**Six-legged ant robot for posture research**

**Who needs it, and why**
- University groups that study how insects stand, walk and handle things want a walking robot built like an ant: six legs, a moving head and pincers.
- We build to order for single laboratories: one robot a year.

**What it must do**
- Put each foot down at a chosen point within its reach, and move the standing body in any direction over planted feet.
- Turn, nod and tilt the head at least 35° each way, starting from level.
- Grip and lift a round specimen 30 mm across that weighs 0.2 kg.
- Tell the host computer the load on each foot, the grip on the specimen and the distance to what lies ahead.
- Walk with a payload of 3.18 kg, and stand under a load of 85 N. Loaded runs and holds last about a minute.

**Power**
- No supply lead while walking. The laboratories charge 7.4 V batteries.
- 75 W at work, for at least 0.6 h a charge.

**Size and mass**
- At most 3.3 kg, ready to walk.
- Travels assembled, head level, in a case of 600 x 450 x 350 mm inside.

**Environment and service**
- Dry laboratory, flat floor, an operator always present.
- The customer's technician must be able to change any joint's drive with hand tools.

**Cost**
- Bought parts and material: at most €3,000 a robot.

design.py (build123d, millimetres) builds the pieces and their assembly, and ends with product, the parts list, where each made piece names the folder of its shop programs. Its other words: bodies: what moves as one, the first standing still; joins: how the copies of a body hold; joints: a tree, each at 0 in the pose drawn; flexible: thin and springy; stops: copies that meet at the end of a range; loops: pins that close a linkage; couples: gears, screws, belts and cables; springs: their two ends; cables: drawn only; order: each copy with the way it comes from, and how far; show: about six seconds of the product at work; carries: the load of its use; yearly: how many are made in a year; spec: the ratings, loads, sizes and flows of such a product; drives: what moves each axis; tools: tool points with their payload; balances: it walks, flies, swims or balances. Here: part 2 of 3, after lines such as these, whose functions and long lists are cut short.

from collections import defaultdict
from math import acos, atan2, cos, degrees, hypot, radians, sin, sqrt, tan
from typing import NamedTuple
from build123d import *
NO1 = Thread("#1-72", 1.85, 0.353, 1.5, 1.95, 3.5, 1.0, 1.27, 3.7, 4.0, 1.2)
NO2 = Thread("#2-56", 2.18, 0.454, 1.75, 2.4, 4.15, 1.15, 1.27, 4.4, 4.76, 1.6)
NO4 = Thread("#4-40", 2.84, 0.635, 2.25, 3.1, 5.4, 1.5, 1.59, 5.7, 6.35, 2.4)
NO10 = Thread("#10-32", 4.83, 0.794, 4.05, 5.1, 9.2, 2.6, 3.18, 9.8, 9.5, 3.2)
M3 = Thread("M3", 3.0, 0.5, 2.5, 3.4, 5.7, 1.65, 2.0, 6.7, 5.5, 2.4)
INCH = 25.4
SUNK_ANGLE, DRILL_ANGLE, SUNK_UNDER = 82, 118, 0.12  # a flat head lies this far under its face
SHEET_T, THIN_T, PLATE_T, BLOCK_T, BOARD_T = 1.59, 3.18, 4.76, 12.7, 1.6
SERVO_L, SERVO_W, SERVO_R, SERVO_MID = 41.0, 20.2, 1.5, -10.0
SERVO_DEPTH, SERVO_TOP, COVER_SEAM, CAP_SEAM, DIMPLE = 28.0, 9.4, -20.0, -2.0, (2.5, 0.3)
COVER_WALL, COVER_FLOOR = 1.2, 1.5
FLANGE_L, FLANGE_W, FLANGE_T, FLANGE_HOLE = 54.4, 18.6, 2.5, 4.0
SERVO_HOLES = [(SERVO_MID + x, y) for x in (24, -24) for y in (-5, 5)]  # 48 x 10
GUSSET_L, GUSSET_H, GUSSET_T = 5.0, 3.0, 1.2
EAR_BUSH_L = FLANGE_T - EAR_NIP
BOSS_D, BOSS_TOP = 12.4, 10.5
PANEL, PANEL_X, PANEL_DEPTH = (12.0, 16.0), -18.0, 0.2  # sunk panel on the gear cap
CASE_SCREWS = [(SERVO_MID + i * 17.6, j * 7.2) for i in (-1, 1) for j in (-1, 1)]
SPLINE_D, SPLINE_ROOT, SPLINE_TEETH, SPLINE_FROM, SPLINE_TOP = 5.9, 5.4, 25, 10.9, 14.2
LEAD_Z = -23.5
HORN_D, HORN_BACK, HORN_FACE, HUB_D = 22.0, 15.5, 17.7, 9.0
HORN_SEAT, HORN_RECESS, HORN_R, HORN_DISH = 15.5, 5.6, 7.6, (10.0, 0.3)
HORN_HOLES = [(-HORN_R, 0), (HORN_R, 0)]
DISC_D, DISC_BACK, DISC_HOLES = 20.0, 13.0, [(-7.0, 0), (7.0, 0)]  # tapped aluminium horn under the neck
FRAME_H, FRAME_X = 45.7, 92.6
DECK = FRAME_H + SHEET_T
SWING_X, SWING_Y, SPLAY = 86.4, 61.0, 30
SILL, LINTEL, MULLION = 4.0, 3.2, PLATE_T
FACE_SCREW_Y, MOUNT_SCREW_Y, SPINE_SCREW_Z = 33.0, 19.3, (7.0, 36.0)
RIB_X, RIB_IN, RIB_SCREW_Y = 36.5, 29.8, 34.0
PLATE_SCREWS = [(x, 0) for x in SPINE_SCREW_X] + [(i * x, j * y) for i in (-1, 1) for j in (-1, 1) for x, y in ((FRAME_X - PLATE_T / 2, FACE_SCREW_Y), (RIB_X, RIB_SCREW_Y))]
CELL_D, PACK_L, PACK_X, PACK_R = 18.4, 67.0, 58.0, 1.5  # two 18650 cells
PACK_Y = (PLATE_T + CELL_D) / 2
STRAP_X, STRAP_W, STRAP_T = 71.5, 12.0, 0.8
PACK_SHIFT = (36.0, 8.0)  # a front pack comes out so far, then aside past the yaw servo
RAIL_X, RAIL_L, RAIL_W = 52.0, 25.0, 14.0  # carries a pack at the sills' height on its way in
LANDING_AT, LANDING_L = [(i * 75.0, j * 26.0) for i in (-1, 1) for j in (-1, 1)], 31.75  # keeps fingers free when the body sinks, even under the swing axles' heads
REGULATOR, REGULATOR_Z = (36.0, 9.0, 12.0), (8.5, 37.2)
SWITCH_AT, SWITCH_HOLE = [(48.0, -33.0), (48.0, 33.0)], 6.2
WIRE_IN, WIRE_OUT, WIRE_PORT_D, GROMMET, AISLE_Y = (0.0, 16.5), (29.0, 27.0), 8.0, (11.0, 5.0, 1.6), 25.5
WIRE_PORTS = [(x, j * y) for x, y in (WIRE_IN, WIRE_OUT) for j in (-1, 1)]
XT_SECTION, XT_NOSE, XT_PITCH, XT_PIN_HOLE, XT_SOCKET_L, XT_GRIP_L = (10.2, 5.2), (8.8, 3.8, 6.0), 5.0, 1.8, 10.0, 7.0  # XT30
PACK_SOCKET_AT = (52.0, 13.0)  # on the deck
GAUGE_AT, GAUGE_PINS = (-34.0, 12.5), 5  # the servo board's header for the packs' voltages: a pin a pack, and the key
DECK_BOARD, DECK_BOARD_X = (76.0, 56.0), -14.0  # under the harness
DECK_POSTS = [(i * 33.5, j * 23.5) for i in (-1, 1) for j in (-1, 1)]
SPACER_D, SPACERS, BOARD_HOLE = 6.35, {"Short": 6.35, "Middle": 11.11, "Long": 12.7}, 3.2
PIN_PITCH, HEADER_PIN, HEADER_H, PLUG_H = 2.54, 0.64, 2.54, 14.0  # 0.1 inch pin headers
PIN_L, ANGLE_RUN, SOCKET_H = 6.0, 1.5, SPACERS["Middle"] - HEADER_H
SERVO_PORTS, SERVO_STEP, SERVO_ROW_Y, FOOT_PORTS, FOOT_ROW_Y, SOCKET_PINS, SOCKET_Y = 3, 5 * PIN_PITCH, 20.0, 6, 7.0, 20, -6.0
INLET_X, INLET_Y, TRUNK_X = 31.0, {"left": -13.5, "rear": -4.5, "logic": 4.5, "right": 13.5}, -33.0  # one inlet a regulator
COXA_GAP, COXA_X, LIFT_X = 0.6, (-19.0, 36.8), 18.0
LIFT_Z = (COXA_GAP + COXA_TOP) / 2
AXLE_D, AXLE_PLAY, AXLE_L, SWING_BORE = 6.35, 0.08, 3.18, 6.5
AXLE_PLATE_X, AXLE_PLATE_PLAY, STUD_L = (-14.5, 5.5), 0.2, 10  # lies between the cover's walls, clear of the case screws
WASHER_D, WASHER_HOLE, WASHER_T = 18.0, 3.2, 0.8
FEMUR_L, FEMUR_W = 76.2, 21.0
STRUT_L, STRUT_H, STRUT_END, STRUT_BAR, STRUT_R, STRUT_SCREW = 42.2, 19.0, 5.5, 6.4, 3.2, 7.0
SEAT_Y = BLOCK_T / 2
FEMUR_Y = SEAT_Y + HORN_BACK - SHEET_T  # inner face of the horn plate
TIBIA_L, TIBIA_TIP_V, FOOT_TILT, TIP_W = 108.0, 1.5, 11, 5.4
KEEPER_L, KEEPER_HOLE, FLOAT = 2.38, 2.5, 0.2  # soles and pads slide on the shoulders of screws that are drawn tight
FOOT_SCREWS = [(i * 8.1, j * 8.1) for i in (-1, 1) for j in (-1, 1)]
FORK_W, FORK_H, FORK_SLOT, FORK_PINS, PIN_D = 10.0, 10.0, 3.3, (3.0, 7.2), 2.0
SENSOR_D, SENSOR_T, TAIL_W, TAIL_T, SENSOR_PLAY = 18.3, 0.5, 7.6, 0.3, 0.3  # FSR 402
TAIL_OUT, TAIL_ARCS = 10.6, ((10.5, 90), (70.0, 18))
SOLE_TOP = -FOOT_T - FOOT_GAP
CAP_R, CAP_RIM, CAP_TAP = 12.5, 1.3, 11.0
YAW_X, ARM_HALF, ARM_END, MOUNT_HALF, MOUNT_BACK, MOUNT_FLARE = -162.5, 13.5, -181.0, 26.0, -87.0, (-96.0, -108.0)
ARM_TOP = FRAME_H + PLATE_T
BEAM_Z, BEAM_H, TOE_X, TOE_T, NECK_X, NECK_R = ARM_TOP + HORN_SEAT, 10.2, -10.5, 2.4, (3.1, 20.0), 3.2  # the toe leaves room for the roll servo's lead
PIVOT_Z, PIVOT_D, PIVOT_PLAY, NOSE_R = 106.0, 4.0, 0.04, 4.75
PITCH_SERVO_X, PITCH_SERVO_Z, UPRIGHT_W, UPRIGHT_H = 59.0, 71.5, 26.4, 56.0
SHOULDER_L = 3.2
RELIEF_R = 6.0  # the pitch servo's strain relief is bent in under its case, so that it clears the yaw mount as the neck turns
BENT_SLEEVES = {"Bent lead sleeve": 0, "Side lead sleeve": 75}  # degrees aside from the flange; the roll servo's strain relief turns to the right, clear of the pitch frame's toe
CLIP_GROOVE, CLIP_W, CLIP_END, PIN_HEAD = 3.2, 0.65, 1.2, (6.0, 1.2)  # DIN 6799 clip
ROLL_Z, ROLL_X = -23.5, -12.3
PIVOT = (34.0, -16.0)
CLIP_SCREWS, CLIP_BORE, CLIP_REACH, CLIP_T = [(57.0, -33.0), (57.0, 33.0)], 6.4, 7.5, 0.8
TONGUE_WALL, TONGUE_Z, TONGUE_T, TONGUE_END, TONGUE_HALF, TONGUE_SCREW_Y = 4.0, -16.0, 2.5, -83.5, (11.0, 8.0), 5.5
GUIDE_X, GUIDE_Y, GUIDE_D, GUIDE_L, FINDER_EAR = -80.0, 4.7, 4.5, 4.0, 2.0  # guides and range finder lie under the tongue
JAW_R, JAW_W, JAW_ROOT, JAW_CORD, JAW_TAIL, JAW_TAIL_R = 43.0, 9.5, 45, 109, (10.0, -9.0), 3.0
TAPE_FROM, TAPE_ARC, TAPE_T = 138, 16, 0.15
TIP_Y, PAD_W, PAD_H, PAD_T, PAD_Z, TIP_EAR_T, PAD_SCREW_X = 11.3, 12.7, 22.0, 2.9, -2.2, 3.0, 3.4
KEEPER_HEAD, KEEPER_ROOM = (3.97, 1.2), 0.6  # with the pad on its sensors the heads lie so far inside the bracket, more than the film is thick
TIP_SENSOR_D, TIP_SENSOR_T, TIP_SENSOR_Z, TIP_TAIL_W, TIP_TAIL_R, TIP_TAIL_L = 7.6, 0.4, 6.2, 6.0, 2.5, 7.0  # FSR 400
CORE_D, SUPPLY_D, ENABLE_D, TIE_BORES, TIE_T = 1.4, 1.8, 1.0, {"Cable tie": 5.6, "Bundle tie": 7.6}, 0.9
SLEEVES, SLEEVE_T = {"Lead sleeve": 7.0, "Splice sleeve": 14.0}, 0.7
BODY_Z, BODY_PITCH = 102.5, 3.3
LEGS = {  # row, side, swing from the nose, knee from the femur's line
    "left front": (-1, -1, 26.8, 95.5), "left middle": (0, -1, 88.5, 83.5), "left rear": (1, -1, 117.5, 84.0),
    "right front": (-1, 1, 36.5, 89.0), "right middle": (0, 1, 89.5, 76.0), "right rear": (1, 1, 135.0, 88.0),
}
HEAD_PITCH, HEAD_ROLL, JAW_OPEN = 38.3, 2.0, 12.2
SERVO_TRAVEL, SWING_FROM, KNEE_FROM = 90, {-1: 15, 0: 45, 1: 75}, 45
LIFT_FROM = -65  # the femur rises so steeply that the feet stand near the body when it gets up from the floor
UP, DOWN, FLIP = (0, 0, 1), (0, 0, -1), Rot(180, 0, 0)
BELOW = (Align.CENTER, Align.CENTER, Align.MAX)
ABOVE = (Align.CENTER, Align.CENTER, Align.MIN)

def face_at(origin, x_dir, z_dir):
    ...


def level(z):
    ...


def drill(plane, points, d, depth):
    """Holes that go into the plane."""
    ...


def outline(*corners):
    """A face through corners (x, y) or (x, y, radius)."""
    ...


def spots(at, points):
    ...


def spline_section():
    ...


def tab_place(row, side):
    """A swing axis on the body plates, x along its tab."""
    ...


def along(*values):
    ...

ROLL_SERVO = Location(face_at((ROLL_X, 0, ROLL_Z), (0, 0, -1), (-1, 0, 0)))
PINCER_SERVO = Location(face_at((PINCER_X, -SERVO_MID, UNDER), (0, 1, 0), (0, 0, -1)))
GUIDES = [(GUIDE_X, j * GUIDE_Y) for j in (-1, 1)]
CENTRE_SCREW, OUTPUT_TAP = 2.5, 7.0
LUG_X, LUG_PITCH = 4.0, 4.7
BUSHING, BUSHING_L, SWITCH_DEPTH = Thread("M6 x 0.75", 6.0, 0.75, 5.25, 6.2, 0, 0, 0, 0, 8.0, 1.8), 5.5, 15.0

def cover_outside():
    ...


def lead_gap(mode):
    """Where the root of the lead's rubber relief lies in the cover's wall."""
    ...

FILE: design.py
def make_servo_case(covered=True):
    with BuildPart() as case:
        with BuildSketch(level(COVER_SEAM)), Locations((SERVO_MID, 0)):
            RectangleRounded(SERVO_L, SERVO_W, SERVO_R)
        extrude(amount=SERVO_TOP - COVER_SEAM)
        chamfer(case.edges().group_by(Axis.Z)[-1], 0.5)
        if covered:
            add(cover_outside())
        else:
            lead_gap(Mode.ADD)
        for z in (COVER_SEAM + 0.1, CAP_SEAM):  # seams of bottom cover and gear cap
            with BuildSketch(level(z)), Locations((SERVO_MID, 0)):
                Rectangle(SERVO_L + 1, SERVO_W + 1)
                RectangleRounded(SERVO_L - 0.4, SERVO_W - 0.4, SERVO_R - 0.2, mode=Mode.SUBTRACT)
            extrude(amount=0.3, mode=Mode.SUBTRACT)
        with BuildSketch():
            with Locations((SERVO_MID, 0)):
                RectangleRounded(FLANGE_L, FLANGE_W, 1)
            with Locations(*SERVO_HOLES):
                Circle(FLANGE_HOLE / 2, mode=Mode.SUBTRACT)
            with Locations(*[(x + (2 if x > 0 else -2), y) for x, y in SERVO_HOLES]):
                Rectangle(4, 2.2, mode=Mode.SUBTRACT)
        extrude(amount=FLANGE_T)
        with BuildSketch(Plane.XZ):
            reach = SERVO_L / 2
            add(outline((SERVO_MID - reach - GUSSET_L, FLANGE_T), (SERVO_MID + reach + GUSSET_L, FLANGE_T), (SERVO_MID + reach, FLANGE_T + GUSSET_H), (SERVO_MID - reach, FLANGE_T + GUSSET_H)))
        extrude(amount=GUSSET_T / 2, both=True)
        Cylinder(BOSS_D / 2, BOSS_TOP, align=ABOVE)
        with Locations((PANEL_X, 0, SERVO_TOP)):
            Box(*PANEL, PANEL_DEPTH, align=BELOW, mode=Mode.SUBTRACT)
        drill(level(SERVO_TOP), CASE_SCREWS, 3.6, 1.2)
        with Locations(*[(*p, SERVO_TOP - 1.2) for p in CASE_SCREWS]):  # heads of the case screws
            Cone(1.5, 1.1, 1.1, align=ABOVE)
        with Locations(*[(*p, SERVO_TOP) for p in CASE_SCREWS]), Locations(Rot(0, 0, 0), Rot(0, 0, 90)):  # their cross recesses
            Box(1.6, 0.4, 0.7, align=BELOW, mode=Mode.SUBTRACT)
        drill(level(BOSS_TOP), along(0), SPLINE_D + 0.1, BOSS_TOP - 3)
    return case.part


def make_servo_output():
    with BuildPart() as output:
        with Locations((0, 0, 3.05)):
            Cylinder(SPLINE_D / 2 + 0.02, SPLINE_FROM - 0.1 - 3.05, align=ABOVE)
        extrude(Pos(0, 0, SPLINE_FROM - 0.1) * spline_section(), SPLINE_TOP - SPLINE_FROM + 0.1)
        drill(level(SPLINE_TOP), along(0), CENTRE_SCREW, OUTPUT_TAP)
    return output.part


def make_horn():
    """Round nylon horn on the 25-tooth spline."""
    with BuildPart() as horn:
        with Locations((0, 0, SPLINE_FROM)):
            Cylinder(HUB_D / 2, HORN_BACK - SPLINE_FROM, align=ABOVE)
        with Locations((0, 0, HORN_BACK)):
            Cylinder(HORN_D / 2, HORN_FACE - HORN_BACK, align=ABOVE)
        extrude(Pos(0, 0, SPLINE_FROM) * spline_section(), SPLINE_TOP - SPLINE_FROM, mode=Mode.SUBTRACT)
        face = level(HORN_FACE)
        drill(face, along(0), HORN_RECESS, HORN_FACE - HORN_SEAT)
        with Locations((0, 0, HORN_FACE)):  # shallow dish round the centre screw
            Cone(HORN_RECESS / 2 + 1, HORN_DISH[0] / 2, HORN_DISH[1], align=BELOW, mode=Mode.SUBTRACT)
        drill(face, along(0), 2.8, HORN_FACE)
        drill(face, HORN_HOLES, NO2.clear, HORN_FACE - HORN_BACK)
        drill(face, [(8.6 * cos(radians(a + b)), 8.6 * sin(radians(a + b))) for a in (90, 270) for b in (-50, -25, 0, 25, 50)], 1.0, HORN_FACE - HORN_BACK)
    return horn.part


def make_disc_horn():
    with BuildPart() as horn:
        with Locations((0, 0, SPLINE_FROM)):
            Cylinder(HUB_D / 2, DISC_BACK - SPLINE_FROM, align=ABOVE)
        with Locations((0, 0, DISC_BACK)):
            Cylinder(DISC_D / 2, HORN_SEAT - DISC_BACK, align=ABOVE)
        extrude(Pos(0, 0, SPLINE_FROM) * spline_section(), SPLINE_TOP - SPLINE_FROM, mode=Mode.SUBTRACT)
        drill(level(HORN_SEAT), along(0), 2.8, HORN_SEAT)
        drill(level(HORN_SEAT), DISC_HOLES, M3.d, HORN_SEAT - DISC_BACK)
    return horn.part


def socket(thread, top, depth):
    with BuildSketch(level(top), mode=Mode.PRIVATE) as hexagon:
        RegularPolygon(thread.key / 2, 6, major_radius=False)
    extrude(hexagon.sketch, -depth, mode=Mode.SUBTRACT)


def cross(top):
    with Locations((0, 0, top)):
        Box(2.6, 0.6, 1.2, align=BELOW, mode=Mode.SUBTRACT)
        Box(0.6, 2.6, 1.2, align=BELOW, mode=Mode.SUBTRACT)


def shank(thread, length, top):
    return [(thread.d / 2, top), (thread.d / 2, 0.25 - length), (thread.d / 2 - 0.25, -length), (0, -length)]


def make_button_screw(thread, length):
    r, crown = thread.head_d / 2, 0.62 * thread.key
    with BuildPart() as screw:
        with BuildSketch(Plane.XZ):
            with BuildLine():
                Polyline((r, 0.25), (r, 0), *shank(thread, length, 0), (0, thread.head_h), (crown, thread.head_h))
                RadiusArc((crown, thread.head_h), (r, 0.25), r * 1.1)
            make_face()
        revolve(axis=Axis.Z)
        socket(thread, thread.head_h, 0.75 * thread.head_h)
    return screw.part


def make_flat_screw(thread, length, angle=SUNK_ANGLE):
    with BuildPart() as screw:
        with BuildSketch(Plane.XZ):
            add(outline((0, 0), (thread.sunk_d / 2, 0), *shank(thread, length, -(thread.sunk_d - thread.d) / 2 / tan(radians(angle / 2)))))
        revolve(axis=Axis.Z)
        if thread is M3:
            socket(thread, 0, 1.2)
        else:
            cross(0)
    return screw.part


def make_shoulder_screw(thread, length, d, shoulder, head_d, head_h):
    """The origin is the face that the shoulder seats on."""
    with BuildPart() as screw:
        with BuildSketch(Plane.XZ):
            add(outline((0, shoulder + head_h), (head_d / 2, shoulder + head_h, 0.4 * head_h), (head_d / 2, shoulder), (d / 2, shoulder), (d / 2, 0), *shank(thread, length, 0)))
        revolve(axis=Axis.Z)
        socket(thread, shoulder + head_h, 0.75 * head_h)
    return screw.part


def make_nut(thread):
    """Its flats look along x."""
    with BuildPart() as nut:
        with BuildSketch():
            RegularPolygon(thread.nut_af / 2, 6, major_radius=False, rotation=30)
            Circle(thread.d / 2, mode=Mode.SUBTRACT)
        extrude(amount=thread.nut_h)
    return nut.part


def make_clinch_stud(thread, length):
    """Pressed in until its ribbed head is flush with the sheet's far face, z = 0."""
    with BuildPart() as stud:
        Cylinder(thread.d / 2, length, align=ABOVE)
        chamfer(stud.edges().group_by(Axis.Z)[-1], 0.35)
    return stud.part


def make_ring(outside, hole, length):
    with BuildPart() as ring:
        Cylinder(outside / 2, length, align=ABOVE)
        drill(level(length), along(0), hole, length)
    return ring.part


def make_centre_screw():
    with BuildPart() as screw:
        Cylinder(2.5, 2.1, align=ABOVE)
        fillet(screw.edges().group_by(Axis.Z)[-1], 1)
        Cylinder(CENTRE_SCREW / 2, 6, align=BELOW)
        cross(2.1)
    return screw.part


def make_spring_pin():
    """ISO 8750, as it sits; free it is 0.14 to 0.25 over its hole."""
    with BuildPart() as pin:
        Cylinder(PIN_D / 2 + 0.02, FORK_W, align=ABOVE)
        chamfer(pin.edges().filter_by(GeomType.CIRCLE), 0.2)
        drill(level(FORK_W), along(0), 1.2, FORK_W)
    return pin.part


def make_foot_cap():
    with BuildPart() as cap:
        with BuildSketch(Plane.XZ):
            with BuildLine():
                Polyline((0, -CAP_RIM - CAP_R), (0, 0), (CAP_R, 0), (CAP_R, -CAP_RIM))
                RadiusArc((CAP_R, -CAP_RIM), (0, -CAP_RIM - CAP_R), CAP_R)
            make_face()
        revolve(axis=Axis.Z)
        drill(level(0), along(0), NO4.d, CAP_TAP)
    return cap.part


def make_grommet():
    outside, hole, lip = GROMMET
    with BuildPart() as grommet:
        with Locations((0, 0, SHEET_T / 2)):
            Cylinder(outside / 2, SHEET_T + 2 * lip)
        fillet(grommet.edges().filter_by(GeomType.CIRCLE), 1.2)
        with BuildSketch():
            Circle(outside)
            Circle(WIRE_PORT_D / 2, mode=Mode.SUBTRACT)
        extrude(amount=SHEET_T, mode=Mode.SUBTRACT)
        drill(level(SHEET_T + lip), along(0), hole, SHEET_T + 2 * lip)
    return grommet.part


def make_pack_socket():
    """XT30 with pins; its back is z = 0."""
    with BuildPart() as half:
        Box(*XT_SECTION, XT_SOCKET_L, align=ABOVE)
        with Locations((0, 0, XT_SOCKET_L)):  # sprung contacts, drawn as a tight mouth
            Box(XT_NOSE[0] - 0.03, XT_NOSE[1] - 0.03, XT_NOSE[2] + 0.2, align=BELOW, mode=Mode.SUBTRACT)
        with Locations((XT_NOSE[0] / 2, 0, XT_SOCKET_L)):  # key
            Box(1.6, 0.8, XT_NOSE[2] + 0.2, align=BELOW)
    return half.part


def make_pack_plug():
    """XT30 with shrouded contacts, where it sits in its socket."""
    with BuildPart() as half:
        with Locations((0, 0, XT_SOCKET_L)):
            Box(*XT_NOSE, align=BELOW)
        with Locations((XT_NOSE[0] / 2, 0, XT_SOCKET_L)):
            Box(1.8, 1.0, XT_NOSE[2], align=BELOW, mode=Mode.SUBTRACT)
        with Locations((0, 0, XT_SOCKET_L)):
            Box(*XT_SECTION, XT_GRIP_L, align=ABOVE)
    return half.part


def make_jaw_tape():
    """Round the jaw and the two leads that lie along its outside; the origin is the middle of the jaw's ring."""
    inner, outer = JAW_R - JAW_W / 2, JAW_R + JAW_W / 2 + CORE_D
    with BuildPart() as tape:
        with BuildSketch(Plane.XZ), Locations(((inner + outer) / 2, 0)):
            RectangleRounded(outer - inner + 2 * TAPE_T, THIN_T + 2 * TAPE_T, TAPE_T)
            Rectangle(outer - inner, THIN_T, mode=Mode.SUBTRACT)
        revolve(axis=Axis.Z, revolution_arc=TAPE_ARC)
    return tape.part


def make_e_clip():
    with BuildPart() as clip:
        with BuildSketch():
            Circle(3.5)
            Circle(CLIP_GROOVE / 2, mode=Mode.SUBTRACT)
            Rectangle(4, 2.7, align=(Align.MIN, Align.CENTER), mode=Mode.SUBTRACT)
        extrude(amount=0.6)
    return clip.part


def bent_tail(start, run, arcs, end_run, thickness):
    """Side view of a film tail that starts along +x and turns left: its face, its end and its heading there."""
    with BuildLine(mode=Mode.PRIVATE) as path:
        last = Line(start, (start[0] + run, start[1]))
        for radius, angle in arcs:
            last = JernArc(last @ 1, last % 1, radius, angle)
        last = Line(last @ 1, last @ 1 + (last % 1) * end_run)
    with BuildSketch(mode=Mode.PRIVATE) as side:
        trace(path.line, thickness)
    return side.sketch, last @ 1, last % 1


FOOT_TAIL = bent_tail((SENSOR_D / 2 - 2, TAIL_T / 2), TAIL_OUT - SENSOR_D / 2 + 2, TAIL_ARCS, 1, TAIL_T)
TIP_TAIL = bent_tail((TIP_SENSOR_D / 2 - 2, TIP_SENSOR_T - TAIL_T / 2), PAD_W / 2 - TIP_SENSOR_D / 2 + 2.2, [(TIP_TAIL_R, 110)], TIP_TAIL_L, TAIL_T)


def make_film_sensor(d, thickness, tail, width):
    with BuildPart() as sensor:
        Cylinder(d / 2, thickness, align=ABOVE)
        extrude(Plane.XZ * tail[0], width / 2, both=True)
    return sensor.part


def make_range_finder():
    with BuildPart() as finder:
        with Locations((GUIDE_X + 4, 0, 0)):
            Box(14, 2 * TONGUE_HALF[1], FINDER_EAR, align=BELOW)
        with Locations((GUIDE_X + 7.2, 0, 0)):
            Box(7.6, 12, 7.5, align=BELOW)
        drill(level(0), GUIDES, NO2.clear, FINDER_EAR)
        drill(face_at((GUIDE_X + 3.4, 0, -5.4), (0, 1, 0), (-1, 0, 0)), along(-1.7, 1.7), 2.6, 1)
    return finder.part


def make_battery():
    with BuildPart() as pack:
        with Locations((0, 0, CELL_D / 2)):
            Cylinder(CELL_D / 2, PACK_L, rotation=(0, 90, 0))
        fillet(pack.edges().filter_by(GeomType.CIRCLE), PACK_R)
        Box(PACK_L, CELL_D * 0.6, CELL_D / 2, align=ABOVE)
        mirror(about=Plane.XY)
    return pack.part


def make_strap():
    with BuildPart() as strap:
        with BuildSketch(Plane.YZ):
            RectangleRounded(2 * PACK_Y + CELL_D + 2 * STRAP_T, 2 * CELL_D + 2 * STRAP_T, CELL_D / 2 + STRAP_T)
            RectangleRounded(2 * PACK_Y + CELL_D, 2 * CELL_D, CELL_D / 2, mode=Mode.SUBTRACT)
        extrude(amount=STRAP_W / 2, both=True)
    return strap.part


def make_regulator():
    with BuildPart() as regulator:
        Box(*REGULATOR)
        fillet(regulator.edges().filter_by(Axis.X), 1.5)
    return regulator.part


def make_switch():
    with BuildPart() as switch:
        Box(13, 15, SWITCH_DEPTH - 4, align=BELOW)
        with Locations((0, 0, 4 - SWITCH_DEPTH)), GridLocations(2 * LUG_X, LUG_PITCH, 2, 3):  # solder lugs
            Box(0.8, 2, 4, align=BELOW)
        Cylinder(BUSHING.d / 2, BUSHING_L, align=ABOVE)
        with Locations((0, 0, BUSHING_L)):
            Cone(1.2, 1.5, 7, align=ABOVE)
    return switch.part


def make_leg_controller():
    with BuildPart() as board:
        Box(*DECK_BOARD, BOARD_T, align=ABOVE)
        drill(level(BOARD_T), DECK_POSTS, BOARD_HOLE, BOARD_T)
        with Locations((0, SOCKET_Y, BOARD_T)):  # 2 x 20 socket for the header under the servo board
            Box(SOCKET_PINS * PIN_PITCH, 2 * PIN_PITCH, SOCKET_H, align=ABOVE)
        with Locations((0, SOCKET_Y, BOARD_T + SOCKET_H)), Locations(*pin_sites(SOCKET_PINS, 2, False)):
            Box(HEADER_PIN - 0.03, HEADER_PIN - 0.03, PIN_L + 0.5, align=BELOW, mode=Mode.SUBTRACT)
        with Locations((-8, 12, BOARD_T)):  # signal processor
            Box(20, 20, 1.6, align=ABOVE)
        with Locations((16, 12, BOARD_T), (-10, -19, BOARD_T), (12, -19, BOARD_T)):  # line drivers and regulator
            Box(10, 7.5, 2.5, align=ABOVE)
        with Locations((3 - DECK_BOARD[0] / 2, -8, BOARD_T), (DECK_BOARD[0] / 2 - 3, 8, BOARD_T)):  # serial and supply sockets
            Box(6, 12, 5, align=ABOVE)
    return board.part


def pin_sites(columns, rows, keyed):
    """keyed: the last pin is left out and its hole is shut, so that the plug goes on one way only."""
    sites = [((c - (columns - 1) / 2) * PIN_PITCH, (r - (rows - 1) / 2) * PIN_PITCH) for c in range(columns) for r in range(rows)]
    return sites[:-1] if keyed else sites


def make_plug(columns, rows, height, keyed=False):
    """A housing over 0.1 inch pins; z = 0 lies on the header's base."""
    with BuildPart() as plug:
        Box(columns * PIN_PITCH - 0.06, rows * PIN_PITCH + 0.1, height, align=ABOVE)
        with Locations(*pin_sites(columns, rows, keyed)):  # sprung contacts, drawn as tight holes
            Box(HEADER_PIN - 0.03, HEADER_PIN - 0.03, PIN_L + 0.5, align=ABOVE, mode=Mode.SUBTRACT)
    return plug.part


def make_header(columns, rows, keyed=False):
    """0.1 inch pins in their base, which stands on the board."""
    with BuildPart() as header:
        Box(columns * PIN_PITCH, rows * PIN_PITCH, HEADER_H, align=ABOVE)
        with Locations(*pin_sites(columns, rows, keyed)):  # their tails through the board are left off
            Box(HEADER_PIN, HEADER_PIN, HEADER_H + PIN_L, align=ABOVE)
    return header.part


ANGLE_FACE = PIN_PITCH + ANGLE_RUN + HEADER_H


def make_angled_header(columns):
    """Three rows of pins that rise from the board and turn toward +y."""
    with BuildPart() as header:
        with Locations((0, ANGLE_FACE)):
            Box(columns * PIN_PITCH, HEADER_H, 3 * PIN_PITCH, align=(Align.CENTER, Align.MAX, Align.MIN))
        for x, y in pin_sites(columns, 3, False):
            z = 1.5 * PIN_PITCH - y
            with Locations((x, y)):
                Box(HEADER_PIN, HEADER_PIN, z + HEADER_PIN / 2, align=ABOVE)
            with Locations((x, y, z)):
                Box(HEADER_PIN, ANGLE_FACE + PIN_L - y, HEADER_PIN, align=(Align.CENTER, Align.MIN, Align.CENTER))
    return header.part


def make_cable_clip():
    """The origin is its screw; the loop hangs toward -x."""
    with BuildPart() as clip:
        with BuildSketch(Plane.XZ):
            with Locations((3, 0)):
                Rectangle(CLIP_REACH + 3, 2 * CLIP_T, align=(Align.MAX, Align.MAX))
            with Locations((-CLIP_REACH, -CLIP_BORE / 2 - CLIP_T)):
                Circle(CLIP_BORE / 2 + CLIP_T)
                Circle(CLIP_BORE / 2, mode=Mode.SUBTRACT)
        extrude(amount=3, both=True)
        drill(level(0), along(0), NO2.clear, 2 * CLIP_T)
    return clip.part


def make_cable_tie(bundle):
    """Drawn tight round z, its lock toward +x."""
    with BuildPart() as tie:
        Cylinder(bundle / 2 + TIE_T, 2.5)
        with Locations((bundle / 2 + 2.2, 0)):
            Box(3.6, 4.2, 4.2)
        Cylinder(bundle / 2, 5, mode=Mode.SUBTRACT)
    return tie.part


def make_neck_tie():
    """Drawn tight round the pitch frame's beam, which runs along x, and a lead under it; z = 0 is the beam's underside."""
    with BuildPart() as tie:
        with BuildSketch(Plane.YZ), Locations((0, (BEAM_H - CORE_D) / 2)):
            RectangleRounded(BLOCK_T + 2 * TIE_T, BEAM_H + CORE_D + 2 * TIE_T, TIE_T)
            Rectangle(BLOCK_T, BEAM_H + CORE_D, mode=Mode.SUBTRACT)
        extrude(amount=1.25, both=True)
        with Locations((0, BLOCK_T / 2 + 2.2, BEAM_H / 2)):
            Box(4.2, 3.6, 4.2)
    return tie.part


def make_sleeve(length, bend_r=None, aside=0):
    """Shrunk over three cores that lie along x; it runs along z, straight or bent toward +y or aside from it."""
    with BuildPart() as sleeve:
        with BuildSketch():
            SlotCenterToCenter(2 * CORE_D, CORE_D + 2 * SLEEVE_T)
            SlotCenterToCenter(2 * CORE_D, CORE_D, mode=Mode.SUBTRACT)
        if bend_r:
            revolve(axis=Axis((0, bend_r, 0), (-1, 0, 0)).located(Rot(0, 0, aside)), revolution_arc=degrees(length / bend_r))
        else:
            extrude(amount=length)
    return sleeve.part


# ---------------------------------------------------------------- placing

PLACES, BODIES, JOINTS, JOINS, STOPS, DRIVES, CABLES, ORDER = defaultdict(list), {"body": []}, [], [], [], [], [], []
SCREWS = {  # thread, length in inches
    "Screw 2x5": (NO2, 3 / 16), "Screw 2x6": (NO2, 1 / 4), "Screw 2x8": (NO2, 5 / 16), "Screw 2x10": (NO2, 3 / 8), "Screw 2x11": (NO2, 7 / 16), "Screw 2x14": (NO2, 9 / 16),
    "Screw 4x6": (NO4, 1 / 4), "Screw 4x8": (NO4, 5 / 16), "Screw 4x11": (NO4, 7 / 16), "Screw 4x25": (NO4, 1), "Screw 4x35": (NO4, 11 / 8),
}
SHOULDER_SCREWS = {  # thread and its length, shoulder and its length, head and its height
    "Keeper screw": (NO1, 1.98, 2.36, KEEPER_L, *KEEPER_HEAD), "Swing axle": (NO10, 3.18, 6.32, AXLE_L, 9.5, 3.2), "Shoulder screw": (NO4, 3.9, 3.95, SHOULDER_L, 6.35, 2.4),
}
CONTACT_SCREW_L, DISC_SCREW_L, POST_SCREW_L = INCH / 2, 5, 8
SERVO_STALL, SERVO_RATED, SERVO_SPEED = 0.82, 0.27, 333  # the maker gives only the stall torque; such a servo holds a third of it for long


def point(place, *at):
    return (place * Pos(*at)).position


def way(place, *toward):
    return point(place, *toward) - place.position


def facing(origin, x_dir, z_dir):
    return Location(face_at(origin, x_dir, z_dir))


def upright(*faces):
    """Stands a piece drawn in x and y between two values of y; its y becomes z."""
    return Pos(0, max(faces), 0) * Rot(90, 0, 0)


def put(piece, place, body):
    PLACES[piece].append(place)
    BODIES.setdefault(body, []).append(name := f"{piece}-{len(PLACES[piece])}")
    return name


def fit(steps, piece, places, body, toward=None, travel=0, path=None):
    """Places copies and notes the step that brings them in, from a direction of their own."""
    places = places if isinstance(places, list) else [places]
    names = [put(piece, place, body) for place in places]
    if path:
        steps.append({"put": names, "path": [way(places[0], *move) for move in path]})
    else:
        steps.append({"put": names, **({"from": way(places[0], *toward), "travel": travel} if toward else {})})
    return names if len(names) > 1 else names[0]


def screws(steps, piece, face, points, body):
    return fit(steps, piece, [face * Pos(*p) for p in points], body, UP, SCREWS[piece][1] * INCH + 1)


def nuts(steps, thread, face, points, body, travel=4):
    return fit(steps, "Nut 2" if thread is NO2 else "Nut 4", [face * Pos(*p) for p in points], body, UP, travel)


def group(steps, name, inner, toward, travel):
    steps += [{"group": name, "steps": inner}, {"put": ["@" + name], "from": toward, "travel": travel}]


def hinge(name, on, moves, place, axis, low, high, servo=None, **more):
    JOINTS.append({"name": name, "type": "hinge", "on": on, "moves": moves, "at": place.position, "axis": way(place, *axis), **({"range": [low, high]} if low is not None else {}), **more})
    if servo:
        DRIVES.append({"joint": name, "by": servo, "rated": SERVO_RATED, "peak": SERVO_STALL, "speed": SERVO_SPEED, "brake": False})


def servo(steps, seat, horn, case_body, output_body, kind="Servo", toward=UP, travel=32):
    """A servo on its seat, its output turned as the horn will lie."""
    pair = [put(kind, seat, case_body), put(kind + " output", horn, output_body)]
    steps.append({"put": pair, "from": way(seat, *toward), "travel": travel})
    return pair


def ear_bushes(steps, seat, body, toward=UP):
    """seat: the face that the ears lie on. Their screws are drawn tight on the bushes, to 0.3 N m above the drag of the locking patch."""
    fit(steps, "Ear bush", [seat * Pos(*p) for p in SERVO_HOLES], body, toward, FLANGE_T + 1)


def ear_screws(steps, piece, seat, body):
    ear_bushes(steps, seat, body)
    screws(steps, piece, seat * Pos(0, 0, EAR_BUSH_L), SERVO_HOLES, body)


def nut_plate_places(seat):
    """On the ear at the output's end, and on the far one."""
    return [seat * Pos(SERVO_MID, 0, EAR_BUSH_L) * Rot(0, 0, turn) * Pos(-SERVO_MID, 0) for turn in (0, 180)]


def centre_screw(steps, horn, body):
    fit(steps, "Horn screw", horn * Pos(0, 0, HORN_SEAT), body, UP, 9)


def cable(d, finish, route, shifts=None):
    """route: (body, point) from end to end."""
    points = [p + s for (_, p), s in zip(route, shifts)] if shifts else [p for _, p in route]
    CABLES.append({"d": d, "finish": finish, "through": [[body, p, t] for (body, _), p, t in zip(route, points, headings(route))]})


def headings(route):
    legs = [(b[1] - a[1]).normalized() for a, b in zip(route, route[1:])]
    return [legs[0], *[(a + b).normalized() for a, b in zip(legs, legs[1:])], legs[-1]]


def ribbon(route, across, colours, d=CORE_D):
    """Cores side by side, lying along 'across' where they start."""
    sides = []
    for heading in headings(route):
        across = (across - heading * across.dot(heading)).normalized()
        sides.append(across)
    for k, colour in enumerate(colours):
        cable(d, colour + " plastic", route, [side * (k - (len(colours) - 1) / 2) * d for side in sides])


def tie(piece, body, at, axis, lock):
    LAST_STEPS.append({"put": [put(piece, facing(at, lock - axis * lock.dot(axis), axis), body)], "in_place": "tied"})


def on(body, place, *points):
    return [(body, point(place, *p)) for p in points]


SERVO_CORES, SENSOR_CORES, SUPPLY_CORES = ("white", "#a3202a", "black"), ("#e8b030", "#b03a1e", "black"), ("red", "black")
LEAD_X = SERVO_MID + SERVO_L / 2
LIFT_LEAD = [(41.5, 15.5, 18), (41, 13.5, 28), (29, 11.5, 39), (23.5, 10, 50), (24, 8, 64), (19, 5, 75)]  # on the coxa, inside the strut's sweep
KNEE_TIE, KNEE_TIE_LEAN, BUNDLE_X, BUNDLE_Z = (-40.0, 15.0, -4.0), -0.35, -10.0, 79.0


def sleeve(piece, body, start, across):
    (_, a), (_, b) = start
    LAST_STEPS.append({"put": [put(piece, facing(a, across, b - a), body)], "in_place": "threaded"})


def servo_lead(body, seat, route, guard="Lead sleeve"):
    """The servo's three cores; a sleeve guards them where they leave, straight or bent."""
    start = on(body, seat, (LEAD_X, 0, LEAD_Z), (LEAD_X + SLEEVES["Lead sleeve"], 0, LEAD_Z))
    sleeve(guard, body, start, way(seat, 0, 1, 0))
    if guard in BENT_SLEEVES:
        bend = seat * Pos(LEAD_X, 0, LEAD_Z) * Rot(BENT_SLEEVES[guard], 0, 0)
        start = on(body, bend, *[(RELIEF_R * sin(radians(a)), 0, RELIEF_R * (1 - cos(radians(a)))) for a in (0, 2, 24, 46, 68, 90)])
    ribbon(start + route, way(seat, 0, 1, 0), SERVO_CORES)


BODY = Pos(0, 0, BODY_Z) * Rot(0, -BODY_PITCH, 0)
DECK_FACE = BODY * Pos(0, 0, DECK)
CONTROLLER_Z = DECK + SPACERS["Short"]
SERVO_BOARD_Z = CONTROLLER_Z + BOARD_T + SPACERS["Middle"]
SERVO_BOARD = BODY * Pos(DECK_BOARD_X, 0, SERVO_BOARD_Z)
PLUG_Z = BOARD_T + HEADER_H
LEG_PORTS = {name: (row * SERVO_STEP, side * SERVO_ROW_Y) for name, (row, side, *_) in LEGS.items()}
RAILS = {(-1, -1): "left", (1, -1): "rear", (-1, 1): "right", (1, 1): "logic"}  # the regulators and their inlets, by the end and side of the pack that feeds each
GAUGE_PACKS = [(-1, -1), (1, -1), (1, 1), (-1, 1)]  # in the order of their pins
LAST_STEPS = []


def leg_frames(row, side, swing, knee, lift):
    coxa = BODY * Pos(row * SWING_X, side * SWING_Y) * Rot(0, 0, side * (180 - swing))
    femur = coxa * Pos(LIFT_X, 0, LIFT_Z) * Rot(0, lift, 0)
    tibia = femur * Pos(FEMUR_L, 0, 0) * Rot(0, knee, 0)
    return coxa, femur, tibia, tibia * Pos(TIBIA_L, side * (SEAT_Y - THIN_T / 2), TIBIA_TIP_V) * Rot(0, FOOT_TILT - 90, 0)

CAP_CENTRE = SOLE_TOP - THIN_T - CAP_RIM


def lift_to_floor(leg):
    """The femur's droop that stands this leg's cap on the floor."""
    lift = 0
    for _ in range(8):
        lift += (point(leg_frames(*leg, lift)[3], 0, 0, CAP_CENTRE).Z - CAP_R) / 1.6
    return lift


def floating(name, on_body, place, sensor, presser, keeper, holder):
    """A sole or pad that slides on its keeper screws, along z, so that its sensor comes free."""
    JOINTS.append({"name": name, "type": "slide", "on": on_body, "moves": name, "at": place.position, "axis": way(place, *UP), "range": [0, FLOAT], "holds_by": "load"})
    STOPS.extend([{"joint": name, "at": 0, "between": [sensor, presser]}, {"joint": name, "at": FLOAT, "between": [keeper, holder]}])


def build_foot(steps, name, foot, cap, tibia):
    shin, sole, inner = name + " tibia", name + " foot", []
    plate = foot * Pos(0, 0, SOLE_TOP)
    lower = fit(inner, "Foot plate", plate, sole)
    fit(inner, "Contact screw", plate * Pos(0, 0, -SENSOR_T - SUNK_UNDER), sole, UP, CONTACT_SCREW_L + 1)
    fit(inner, cap, plate * Pos(0, 0, -THIN_T), sole, DOWN, 12)
    sensor = fit(inner, "Foot sensor", plate * Pos(0, 0, -SENSOR_T), sole, UP, 5)
    fork = fit(inner, "Foot fork", foot, shin, UP, 40)
    keepers = fit(inner, "Keeper screw", [plate * Pos(*p) for p in FOOT_SCREWS], sole, UP, 6)
    group(steps, sole, inner, way(foot, *DOWN), FORK_H + 2)
    pins = fit(steps, "Foot pin", [foot * Pos(0, FORK_W / 2, z) * Rot(90, 0, 0) for z in FORK_PINS], shin, DOWN, FORK_W + 1)
    JOINS.extend([[sensor, lower, "glue"], *[[pin, piece, "press"] for pin in pins for piece in (fork, tibia)]])  # the sensor has a self-adhesive back
    floating(sole, shin, foot * FLIP, sensor, fork, keepers[0], fork)


def axle_cover(steps, name, seat, body):
    """The axle plate with its stud is bonded into the servo's bottom cover, centred by the axle. The cover goes back on once the case is through its window, so the lead passes hanging free."""
    inner, studded, floor = [], [], seat * Pos(0, 0, COVER_FLOOR - SERVO_DEPTH)
    cover = fit(inner, "Axle servo cover", seat, body)
    plate = fit(studded, "Axle plate", floor, body)
    stud = fit(studded, "Axle stud", floor * Pos(0, 0, SHEET_T) * FLIP, body, DOWN, STUD_L + 1)
    group(inner, name + " axle plate", studded, way(seat, *UP), 18)
    JOINS.extend([[stud, plate, "press"], [plate, cover, "glue"]])
    fit(inner, "Axle", seat * Pos(0, 0, -SERVO_DEPTH) * FLIP, body, UP, STUD_L)
    group(steps, name + " cover", inner, way(seat, *DOWN), 8)


def build_leg(name, leg):
    """A whole leg is built on the bench, and comes up through the top plate with its swing servo."""
    row, side, swing, knee = leg
    lift = lift_to_floor(leg)
    coxa, femur, tibia, foot = leg_frames(*leg, lift)
    hip, thigh, shin, bench = name + " coxa", name + " femur", name + " tibia", []
    tab = BODY * tab_place(row, side)
    swing_seat, swing_horn = (frame * facing((0, 0, FRAME_H), (1, 0, 0), DOWN) for frame in (tab, coxa))
    lift_seat = coxa * facing((LIFT_X, side * SEAT_Y, LIFT_Z), (1, 0, 0), (0, side, 0))
    knee_seat = tibia * facing((0, side * SEAT_Y, 0), (-1, 0, 0), (0, side, 0))
    horns = [femur * facing((x, side * SEAT_Y, 0), UP, (0, side, 0)) for x in (0, FEMUR_L)]

    # the horn in the coxa's pilot, and the swing servo upside down on it
    rear = name.replace("middle", "rear")
    ahead = 90 + SPLAY - LEGS[rear][2]
    room = {"after": {rear + " swing": ahead}} if row == 0 and ahead > 0 else {}  # a full swing needs the leg behind at its middle
    fit(bench, "Coxa", coxa * Pos(0, 0, LIFT_Z) * upright(SEAT_Y), hip)
    fit(bench, "Horn", swing_horn, hip, DOWN, 5)
    screws(bench, "Screw 2x5", swing_horn * Pos(0, 0, HORN_BACK) * FLIP, HORN_HOLES, hip)
    pair = servo(bench, swing_seat, swing_horn, "body", hip, toward=DOWN, travel=6)
    hinge(name + " swing", "body", hip, coxa, (0, 0, -side), SWING_FROM[row] - swing, SWING_FROM[row] + SERVO_TRAVEL - swing, pair, **room)
    fit(bench, "Horn screw", swing_horn * Pos(0, 0, HORN_SEAT), hip, path=[(0, 0, 14), (0, BLOCK_T, 0)])
    ear_bushes(bench, swing_seat, "body", DOWN)

    # lift servo in the coxa
    hinge(name + " lift", hip, thigh, femur, (0, 1, 0), LIFT_FROM - lift, LIFT_FROM + SERVO_TRAVEL - lift, servo(bench, lift_seat, horns[0], hip, thigh, "Axle servo"))
    ear_screws(bench, "Screw 4x8", lift_seat, hip)
    axle_cover(bench, hip, lift_seat, hip)

    # tibia with knee servo and foot, hung on the horn plate
    inner = []
    blade = fit(inner, "Tibia", tibia * upright(side * SEAT_Y, side * (SEAT_Y - THIN_T)), shin)
    hinge(name + " knee", thigh, shin, tibia, (0, 1, 0), KNEE_FROM - knee, KNEE_FROM + SERVO_TRAVEL - knee, servo(inner, knee_seat, horns[1], shin, thigh, "Axle servo"))
    ear_screws(inner, "Screw 4x6", knee_seat, shin)
    axle_cover(inner, shin, knee_seat, shin)
    build_foot(inner, name, foot, ("Front cap", "Middle cap", "Rear cap")[row + 1], blade)
    beam, idler_y = [], FEMUR_Y - STRUT_L
    strut_screws = [(-STRUT_SCREW, 0), (STRUT_SCREW, 0)]
    fit(beam, "Horn plate", femur * upright(side * FEMUR_Y, side * (FEMUR_Y + SHEET_T)), thigh)
    fit(beam, "Horn", horns, thigh, UP, 6)
    for horn in horns:
        screws(beam, "Screw 2x6", horn * Pos(0, 0, HORN_FACE), HORN_HOLES, thigh)
        nuts(beam, NO2, horn * Pos(0, 0, HORN_BACK - SHEET_T) * FLIP, HORN_HOLES, thigh)
    fit(beam, "Strut", femur * facing(((FEMUR_L - PLATE_T) / 2, side * (FEMUR_Y - STRUT_L / 2), 0), (0, 1, 0), (1, 0, 0)), thigh, (0, 1, 0), 30)
    screws(beam, "Screw 2x6", femur * facing((FEMUR_L / 2, side * (FEMUR_Y + SHEET_T), 0), UP, (0, side, 0)), strut_screws, thigh)
    group(bench, thigh, beam, way(femur, 0, side, 0), 5)
    centre_screw(bench, horns[0], thigh)
    group(bench, shin, inner, way(femur, 0, -side, 0), 8)
    centre_screw(bench, horns[1], thigh)

    # the plate that runs on the idler axles; each nut draws washer, axle and axle plate together, metal on metal, to 0.8 N m
    fit(bench, "Idler plate", femur * upright(side * idler_y, side * (idler_y - SHEET_T)), thigh, (0, 0, side), 12)
    screws(bench, "Screw 2x6", femur * facing((FEMUR_L / 2, side * (idler_y - SHEET_T), 0), UP, (0, -side, 0)), strut_screws, thigh)
    for seat, body in ((lift_seat, hip), (knee_seat, shin)):
        axle_end = seat * Pos(0, 0, -SERVO_DEPTH - AXLE_L) * FLIP
        fit(bench, "Axle washer", axle_end, body, UP, 6)
        fit(bench, "Axle nut", axle_end * Pos(0, 0, WASHER_T), body, UP, 6)

    # the screws are drawn tight last, from above alone, when the swing axle has pulled the servo into line
    group(ORDER, name + " leg", bench, way(BODY, *DOWN), SERVO_DEPTH + 4)
    outer, behind = nut_plate_places(swing_seat)
    fit(ORDER, "Nut plate", outer, "body", path=[(0, 0, 1), (15, 0, 0)])
    fit(ORDER, "Nut plate", behind, "body", UP, 8)
    screws(ORDER, "Screw 4x8", tab * Pos(0, 0, DECK), SERVO_HOLES, "body")
    wire_leg(name, leg, (tab, coxa, femur, tibia, foot), (swing_seat, lift_seat, knee_seat))


def wire_leg(name, leg, frames, seats):
    """Three servo leads and the foot's lead, gathered at the swing servo and plugged into the servo board."""
    row, side = leg[:2]
    tab, coxa, femur, tibia, foot = frames
    hip, thigh, shin, sole = (f"{name} {link}" for link in ("coxa", "femur", "tibia", "foot"))
    back = -side

    def plug(header, x, y, rise):
        place = SERVO_BOARD * Pos(x, y, PLUG_Z)
        JOINS.append([fit(LAST_STEPS, "Servo plug", place, "body", UP, 16), header, "press"])  # plugs hold by their contacts and pull off by hand
        return on("body", place, (0, 0, PLUG_H + rise), (0, 0, PLUG_H))

    def over(lane, target):
        """Through the tie on the swing servo to a plug; each lead has its own lane."""
        tied = on("body", tab, *[(x, 0, BUNDLE_Z + (lane - 1.5) * CORE_D) for x in (BUNDLE_X + 5, BUNDLE_X - 5)])
        middle = (tied[1][1] + target[0][1] * 2) / 3 + way(BODY, 0, 0, 6 + lane)
        return [*tied, ("body", middle), *target]

    port_x, port_y = LEG_PORTS[name]
    ports = [plug(f"Servo header-{list(LEGS).index(name) + 1}", port_x + (k - 1) * PIN_PITCH, port_y, 4 + k) for k in range(SERVO_PORTS)]
    sensor_port = plug("Sensor header-1", (row * 2 + side / 2) * PIN_PITCH, FOOT_ROW_Y, 6)
    hank = [(23, 7, 68), (16, 14, 67), (-18, 13.5, 67), (-26, 13.5, 62), (-18, 13.5, 56), (6, 16, 55), (13, 17, 60), (10, 17, 69), (6, 8, 76)]
    servo_lead("body", seats[0], on("body", tab, *[(x, y * side, z) for x, y, z in hank]) + over(0, ports[0]))
    servo_lead(hip, seats[1], on(hip, coxa, *[(x, back * y, z) for x, y, z in LIFT_LEAD]) + over(1, ports[1]))

    def slack(hand, out=0):
        """A free loop beside the swing servo, which pays out as the leg reaches down."""
        loop = [(12, 9, 78), (-2, 16, 73), (-18, 17, 72), (-29, 17, 64), (-20, 18, 53), (-8, 20, 51), (-2, 21, 57), (-8, 21, 63), (-6, 20, 72), (2, 9, 80)]
        return on("body", tab, *[(x, (y + out) * hand, z) for x, y, z in loop])

    knee_tie = Vector(KNEE_TIE[0], back * KNEE_TIE[1], KNEE_TIE[2])
    tied = lambda z: on(shin, tibia, *[tuple(knee_tie + (x, 0, z - x * KNEE_TIE_LEAN)) for x in (4, -4)])
    arch = lambda y, z: on(thigh, femur, (52, back * y, z)) + on(hip, coxa, (30, back * y / 2, z + 22))
    servo_lead(shin, seats[2], tied(-CORE_D / 2) + arch(12, 57) + slack(back if row < 0 else side) + over(2, ports[2]))
    _, end, heading = FOOT_TAIL
    splice = on(sole, foot * Pos(0, 0, SOLE_TOP - SENSOR_T), *[((end + heading * k).X, 0, (end + heading * k).Y) for k in (0, SLEEVES["Splice sleeve"])])
    sleeve("Splice sleeve", sole, splice, way(foot, 0, 1, 0))
    ribbon(splice + on(shin, tibia, (36, back * 3, 26), (2, back * 7, 22), (-20, back * 12, 10)) + tied(CORE_D / 2) + arch(9, 60) + slack(back, 2 * CORE_D * (row < 0)) + over(3, sensor_port), way(foot, 0, 1, 0), SENSOR_CORES)
    tie("Cable tie", shin, point(tibia, *knee_tie), way(tibia, 1, 0, -KNEE_TIE_LEAN).normalized(), way(tibia, 0, side, 0))
    tie("Bundle tie", "body", point(tab, BUNDLE_X, 0, BUNDLE_Z), way(tab, 1, 0, 0), way(tab, *UP))


def plate_screws(face):
    short = [p for p in PLATE_SCREWS if p[0] and not p[1]]
    screws(ORDER, "Screw 2x5", face, short, "body")
    screws(ORDER, "Screw 2x6", face, [p for p in PLATE_SCREWS if p not in short], "body")


def build_skeleton():
    """It goes under the top plate, and the supply is wired while the body is open from below and has no legs."""
    frame = []
    spine = fit(frame, "Spine", BODY * upright(PLATE_T / 2), "body")
    across = lambda x: BODY * facing((x - PLATE_T / 2, 0, 0), (0, 1, 0), (1, 0, 0))
    fit(frame, "Rib", [across(-RIB_X), across(RIB_X)], "body", (0, -1, 0), FRAME_H + 2)
    for i in (-1, 1):
        fit(frame, "Face plate", across(i * (FRAME_X - PLATE_T / 2)), "body", (0, 0, i), 10)
        screws(frame, "Screw 2x10", BODY * facing((i * FRAME_X, 0, 0), UP, (i, 0, 0)), along(*SPINE_SCREW_Z[i < 0:]), "body")
    for j in (-1, 1):
        units = fit(frame, "Regulator", [BODY * Pos(0, j * (PLATE_T + REGULATOR[1]) / 2, z) for z in REGULATOR_Z], "body", (0, j, 0), 40)
        JOINS.extend([unit, spine, "glue"] for unit in units)  # heat-conducting tape: the spine takes their 2.5 W each
    group(ORDER, "skeleton", frame, way(BODY, *DOWN), 20)
    plate_screws(DECK_FACE)
    JOINS.extend([half, "Top plate-1", "glue"] for half in fit(ORDER, "Pack socket", [pack_socket(*corner) for corner in RAILS], "body", UP, 6))


def pack_socket(i, j):
    return BODY * facing((i * PACK_SOCKET_AT[0], j * PACK_SOCKET_AT[1], DECK + XT_SECTION[1] / 2), (0, 1, 0), (i, 0, 0))


def build_bottom():
    """The bottom plate carries no wire. The swing axles go in after it, one at a time."""
    floor = []
    plate = fit(floor, "Bottom plate", BODY * Pos(0, 0, -SHEET_T), "body")
    rails = fit(floor, "Pack rail", [BODY * Pos(i * RAIL_X, j * (PACK_Y + PACK_SHIFT[1] / 2)) for i, j in RAILS], "body", UP, 5)
    JOINS.extend([rail, plate, "glue"] for rail in rails)
    fit(floor, "Landing post", [BODY * Pos(*p, -SHEET_T) * FLIP for p in LANDING_AT], "body", UP, 8)
    screws(floor, "Screw 4x6", BODY, LANDING_AT, "body")
    group(ORDER, "bottom plate", floor, way(BODY, *DOWN), 20)
    plate_screws(BODY * Pos(0, 0, -SHEET_T) * FLIP)
    for name, leg in LEGS.items():
        fit(ORDER, "Swing axle", leg_frames(*leg, 0)[0] * Pos(0, 0, COXA_GAP) * FLIP, name + " coxa", UP, 8)


def build_top_plate():
    """The boards' posts, the grommets and the two switches."""
    posts = spots(Pos(DECK_BOARD_X, 0), DECK_POSTS)
    fit(ORDER, "Top plate", BODY * Pos(0, 0, FRAME_H), "body")
    screws(ORDER, "Screw 4x25", BODY * Pos(0, 0, FRAME_H) * FLIP, posts, "body")
    fit(ORDER, "Short spacer", [DECK_FACE * Pos(*p) for p in posts], "body", UP, 26)
    fit(ORDER, "Grommet", [BODY * Pos(*p, FRAME_H) for p in WIRE_PORTS], "body", UP, 6)
    fit(ORDER, "Switch", [BODY * Pos(*p, FRAME_H) for p in SWITCH_AT], "body", DOWN, 14)
    fit(ORDER, "Switch nut", [DECK_FACE * Pos(*p) for p in SWITCH_AT], "body", UP, 14)


def build_deck():
    """The leg controller, and above it the servo board with its headers and one inlet for each regulator."""
    posts = spots(Pos(DECK_BOARD_X, 0), DECK_POSTS)
    controller = fit(ORDER, "Leg controller", BODY * Pos(DECK_BOARD_X, 0, CONTROLLER_Z), "body", UP, 26)
    fit(ORDER, "Middle spacer", [BODY * Pos(*p, CONTROLLER_Z + BOARD_T) for p in posts], "body", UP, 18)
    inner = []
    board = fit(inner, "Servo board", SERVO_BOARD, "body")
    parts = [*[("Servo header", at) for at in LEG_PORTS.values()], ("Sensor header", (0, FOOT_ROW_Y)), ("Trunk header", (TRUNK_X, 0)), ("Gauge header", GAUGE_AT),
             *[("Rail socket", (INLET_X, INLET_Y[rail])) for rail in RAILS.values()]]
    for piece, at in parts:
        JOINS.append([fit(inner, piece, SERVO_BOARD * Pos(*at, BOARD_T), "body", UP, 5), board, "solder"])
    pins = fit(inner, "Controller header", SERVO_BOARD * Pos(0, SOCKET_Y) * FLIP, "body", UP, 5)
    JOINS.extend([[pins, board, "solder"], [pins, controller, "press"]])
    group(ORDER, "servo board", inner, way(BODY, *UP), 12)
    nuts(ORDER, NO4, SERVO_BOARD * Pos(0, 0, BOARD_T), DECK_POSTS, "body", 6)


def build_supply():
    """Four packs, strapped to the spine in pairs. They stay in to be charged: their plugs lie on the deck."""
    out, aside = PACK_SHIFT
    for i in (-1, 1):
        way_out = lambda j: [(-out, 0, 0), (0, j * aside, 0), (out - PACK_L - 3, 0, 0)] if i < 0 else [(PACK_L + 3, 0, 0)]
        packs = [fit(ORDER, "Battery", BODY * Pos(i * PACK_X, j * PACK_Y, SILL + CELL_D), "body", path=way_out(j)) for j in (-1, 1)]
        strap = put("Battery strap", BODY * Pos(i * STRAP_X, 0, SILL + CELL_D), "body")
        ORDER.append({"put": [strap], "in_place": "tied"})
        JOINS.extend([strap, pack, "tie"] for pack in packs)  # shut by hook and loop
    for k, ((i, j), rail) in enumerate(RAILS.items()):
        for half, place in (("Pack", pack_socket(i, j)), ("Rail", SERVO_BOARD * Pos(INLET_X, INLET_Y[rail], BOARD_T))):
            JOINS.append([fit(ORDER, half + " plug", place, "body", UP, 8), f"{half} socket-{k + 1}", "press"])
        wire_pack(i, j, rail, *((1, 0) if rail == "logic" else (-1, (k - 1) * LUG_PITCH)))
    wire_gauge()
    sleeve("Splice sleeve", "body", on("body", BODY, *[(0, j * SLEEVES["Splice sleeve"] / 2, FRAME_H / 2) for j in (-1, 1)]), way(BODY, *UP))  # guards the two wires that cross the spine


def wire_pack(i, j, rail, switch, pole):
    """From a pack over the deck to its regulator, from there to its inlet on the servo board, and the regulator's enable loop through a pole of a switch."""
    wire = lambda d, colour, *points: cable(d, colour + " plastic", on("body", BODY, *points))
    z, skin, xt_z, xt_l = REGULATOR_Z[i > 0], PLATE_T / 2 + REGULATOR[1], DECK + XT_SECTION[1] / 2, XT_SOCKET_L + XT_GRIP_L
    (socket_x, socket_y), (in_x, in_y), (out_x, out_y), (switch_x, switch_y) = PACK_SOCKET_AT, WIRE_IN, WIRE_OUT, SWITCH_AT[switch > 0]
    for colour, k in zip(SUPPLY_CORES, (-1, 1)):
        core, lane, pin = k * SUPPLY_D / 2, i * SUPPLY_D / 2, k * XT_PITCH / 2
        beside = lambda *points: [(i * x, j * y + core, h) for x, y, h in points]
        xt = lambda *xs: [(i * (socket_x + x), j * socket_y + pin, xt_z) for x in xs]
        regulator = lambda x, shift: [(x, j * (skin + run), z + shift) for run in (5, 0)]
        wire(SUPPLY_D, colour, *beside((PACK_X + PACK_L / 2, PACK_Y, SILL + 1.5 * CELL_D), (98, 13, 32), (102, 20, 36), (100, 27.5, 44), (93, 28.8, 49.6), (85, 26.6, 49.6), (81.5, 18, 49.6)), *xt(xt_l + 4, xt_l))
        down = [(-4, j * 21 + core, 30), (-11, j * 22 + core, 32)] if i > 0 else [(-6, j * 20 + core, 24), (-11, j * 21 + core, 14)]
        wire(SUPPLY_D, colour, *xt(0, -5), *beside((30, 15, xt_z), (11, in_y, DECK + 4.8), (3.5, in_y, DECK + 4.8)), *[(in_x + lane, j * in_y + core, h) for h in (DECK + 1, FRAME_H - 5)], *down, *regulator(-12, core))
        inlet, top = (DECK_BOARD_X + INLET_X + pin, INLET_Y[rail]), SERVO_BOARD_Z + BOARD_T + xt_l
        rise = [(19 + core, j * 23, 30)] if i > 0 else [(17 + core, j * 23, 14), (23 + core, j * 26, 26)]
        over = [(32 + core, j * (22 - 4 * i), 74), (30 + core, j * (16 - 5 * i), top + 6), (23.5 + core, inlet[1], top + 9 + core)]
        wire(SUPPLY_D, colour, *regulator(12, core)[::-1], *rise, *[(out_x + core, j * (out_y - lane), h) for h in (FRAME_H - 5, DECK + 6)], *over, (*inlet, top + 3), (*inlet, top))
        thin, height = k * ENABLE_D / 2, 17 + pole / 2 - k * ENABLE_D / 2
        lug = [(switch_x + k * LUG_X, switch_y + pole, h) for h in (FRAME_H - SWITCH_DEPTH, 26)]
        cross = [(7, -19, FRAME_H / 2 - thin), *[(0, h * 7, FRAME_H / 2 - thin) for h in (-1, 1)], (0, 17, 19 - thin)] if j != switch else [(8, j * 22, (z + height) / 2 - thin)]
        wire(ENABLE_D, "grey", *lug, (42, switch * AISLE_Y, height), (28, switch * AISLE_Y, height), *cross, *regulator(0, -thin))


def wire_gauge():
    """A lead from the plus of each pack's socket. They run under the leg controller, out between the front sockets and up to the gauge plug."""
    plug = SERVO_BOARD * Pos(*GAUGE_AT, PLUG_Z)
    JOINS.append([fit(LAST_STEPS, "Gauge plug", plug, "body", UP, 16), "Gauge header-1", "press"])
    (socket_x, socket_y), z, bend = PACK_SOCKET_AT, DECK + 0.9, 6
    for k, ((i, j), (_, pin)) in enumerate(zip(GAUGE_PACKS, pin_sites(1, GAUGE_PINS, True))):
        plus, lane = j * socket_y - XT_PITCH / 2, (k - 1.5) * (CORE_D + 0.3) - XT_PITCH / 2
        swerve = lambda a: (plus + lane + (plus - lane) * cos(radians(a))) / 2
        if i < 0:
            under = [(4 - socket_x + abs(plus - lane) / 2 * sin(radians(a)), swerve(a), z) for a in range(0, 181, 30)]
        else:
            under = [*[(socket_x - 4 - a / 6, swerve(a), z) for a in range(0, 181, 30)], (12, lane, z + 0.3), (0, lane, z + NO2.head_h + 0.3), (-18, lane, z + 0.3), (4 - socket_x, lane, z)]
        rise = [(-socket_x - 2 - bend * sin(radians(a)), lane, z + bend * (1 - cos(radians(a)))) for a in (0, 30, 60, 90)]
        arch = [(-bend * (1 + cos(radians(a))), pin, PLUG_H + 2 + bend * sin(radians(a))) for a in range(0, 181, 30)]
        cable(CORE_D, "#e07820 plastic", on("body", BODY, (i * socket_x, plus, z), *under, *rise) + on("body", plug, (-2 * bend, pin - 3, 6), *arch, (0, pin, PLUG_H)))


YAW = BODY * Pos(YAW_X, 0, 0)
PIVOT_PLACE = YAW * Pos(0, 0, PIVOT_Z) * Rot(0, -HEAD_PITCH, 0)
HOUSING = PIVOT_PLACE * Pos(-PIVOT[0], 0, -PIVOT[1])
HEAD = HOUSING * Pos(0, 0, ROLL_Z) * Rot(HEAD_ROLL, 0, 0) * Pos(0, 0, -ROLL_Z)
YAW_SEAT = YAW * Pos(0, 0, ARM_TOP) * Rot(0, 0, 180)
PITCH_SEAT = YAW * facing((PITCH_SERVO_X, -BLOCK_T / 2 - FLANGE_T, PITCH_SERVO_Z), DOWN, (0, 1, 0))
ROLL_SEAT, ROLL_HORN = HOUSING * ROLL_SERVO, HEAD * ROLL_SERVO * Rot(0, 0, 90)
PINCER_SEAT = HEAD * PINCER_SERVO
LOWER_BOARD_Z = NO4.nut_h + SPACERS["Long"]
UPPER_BOARD_Z = LOWER_BOARD_Z + BOARD_T + SPACERS["Long"]
ANGLED = {"analog": "Angled port header", "servo": "Angled output header"}  # on the lower board
HEAD_LEVEL = {"neck pitch": HEAD_PITCH}  # bowed, the head lies between the front legs
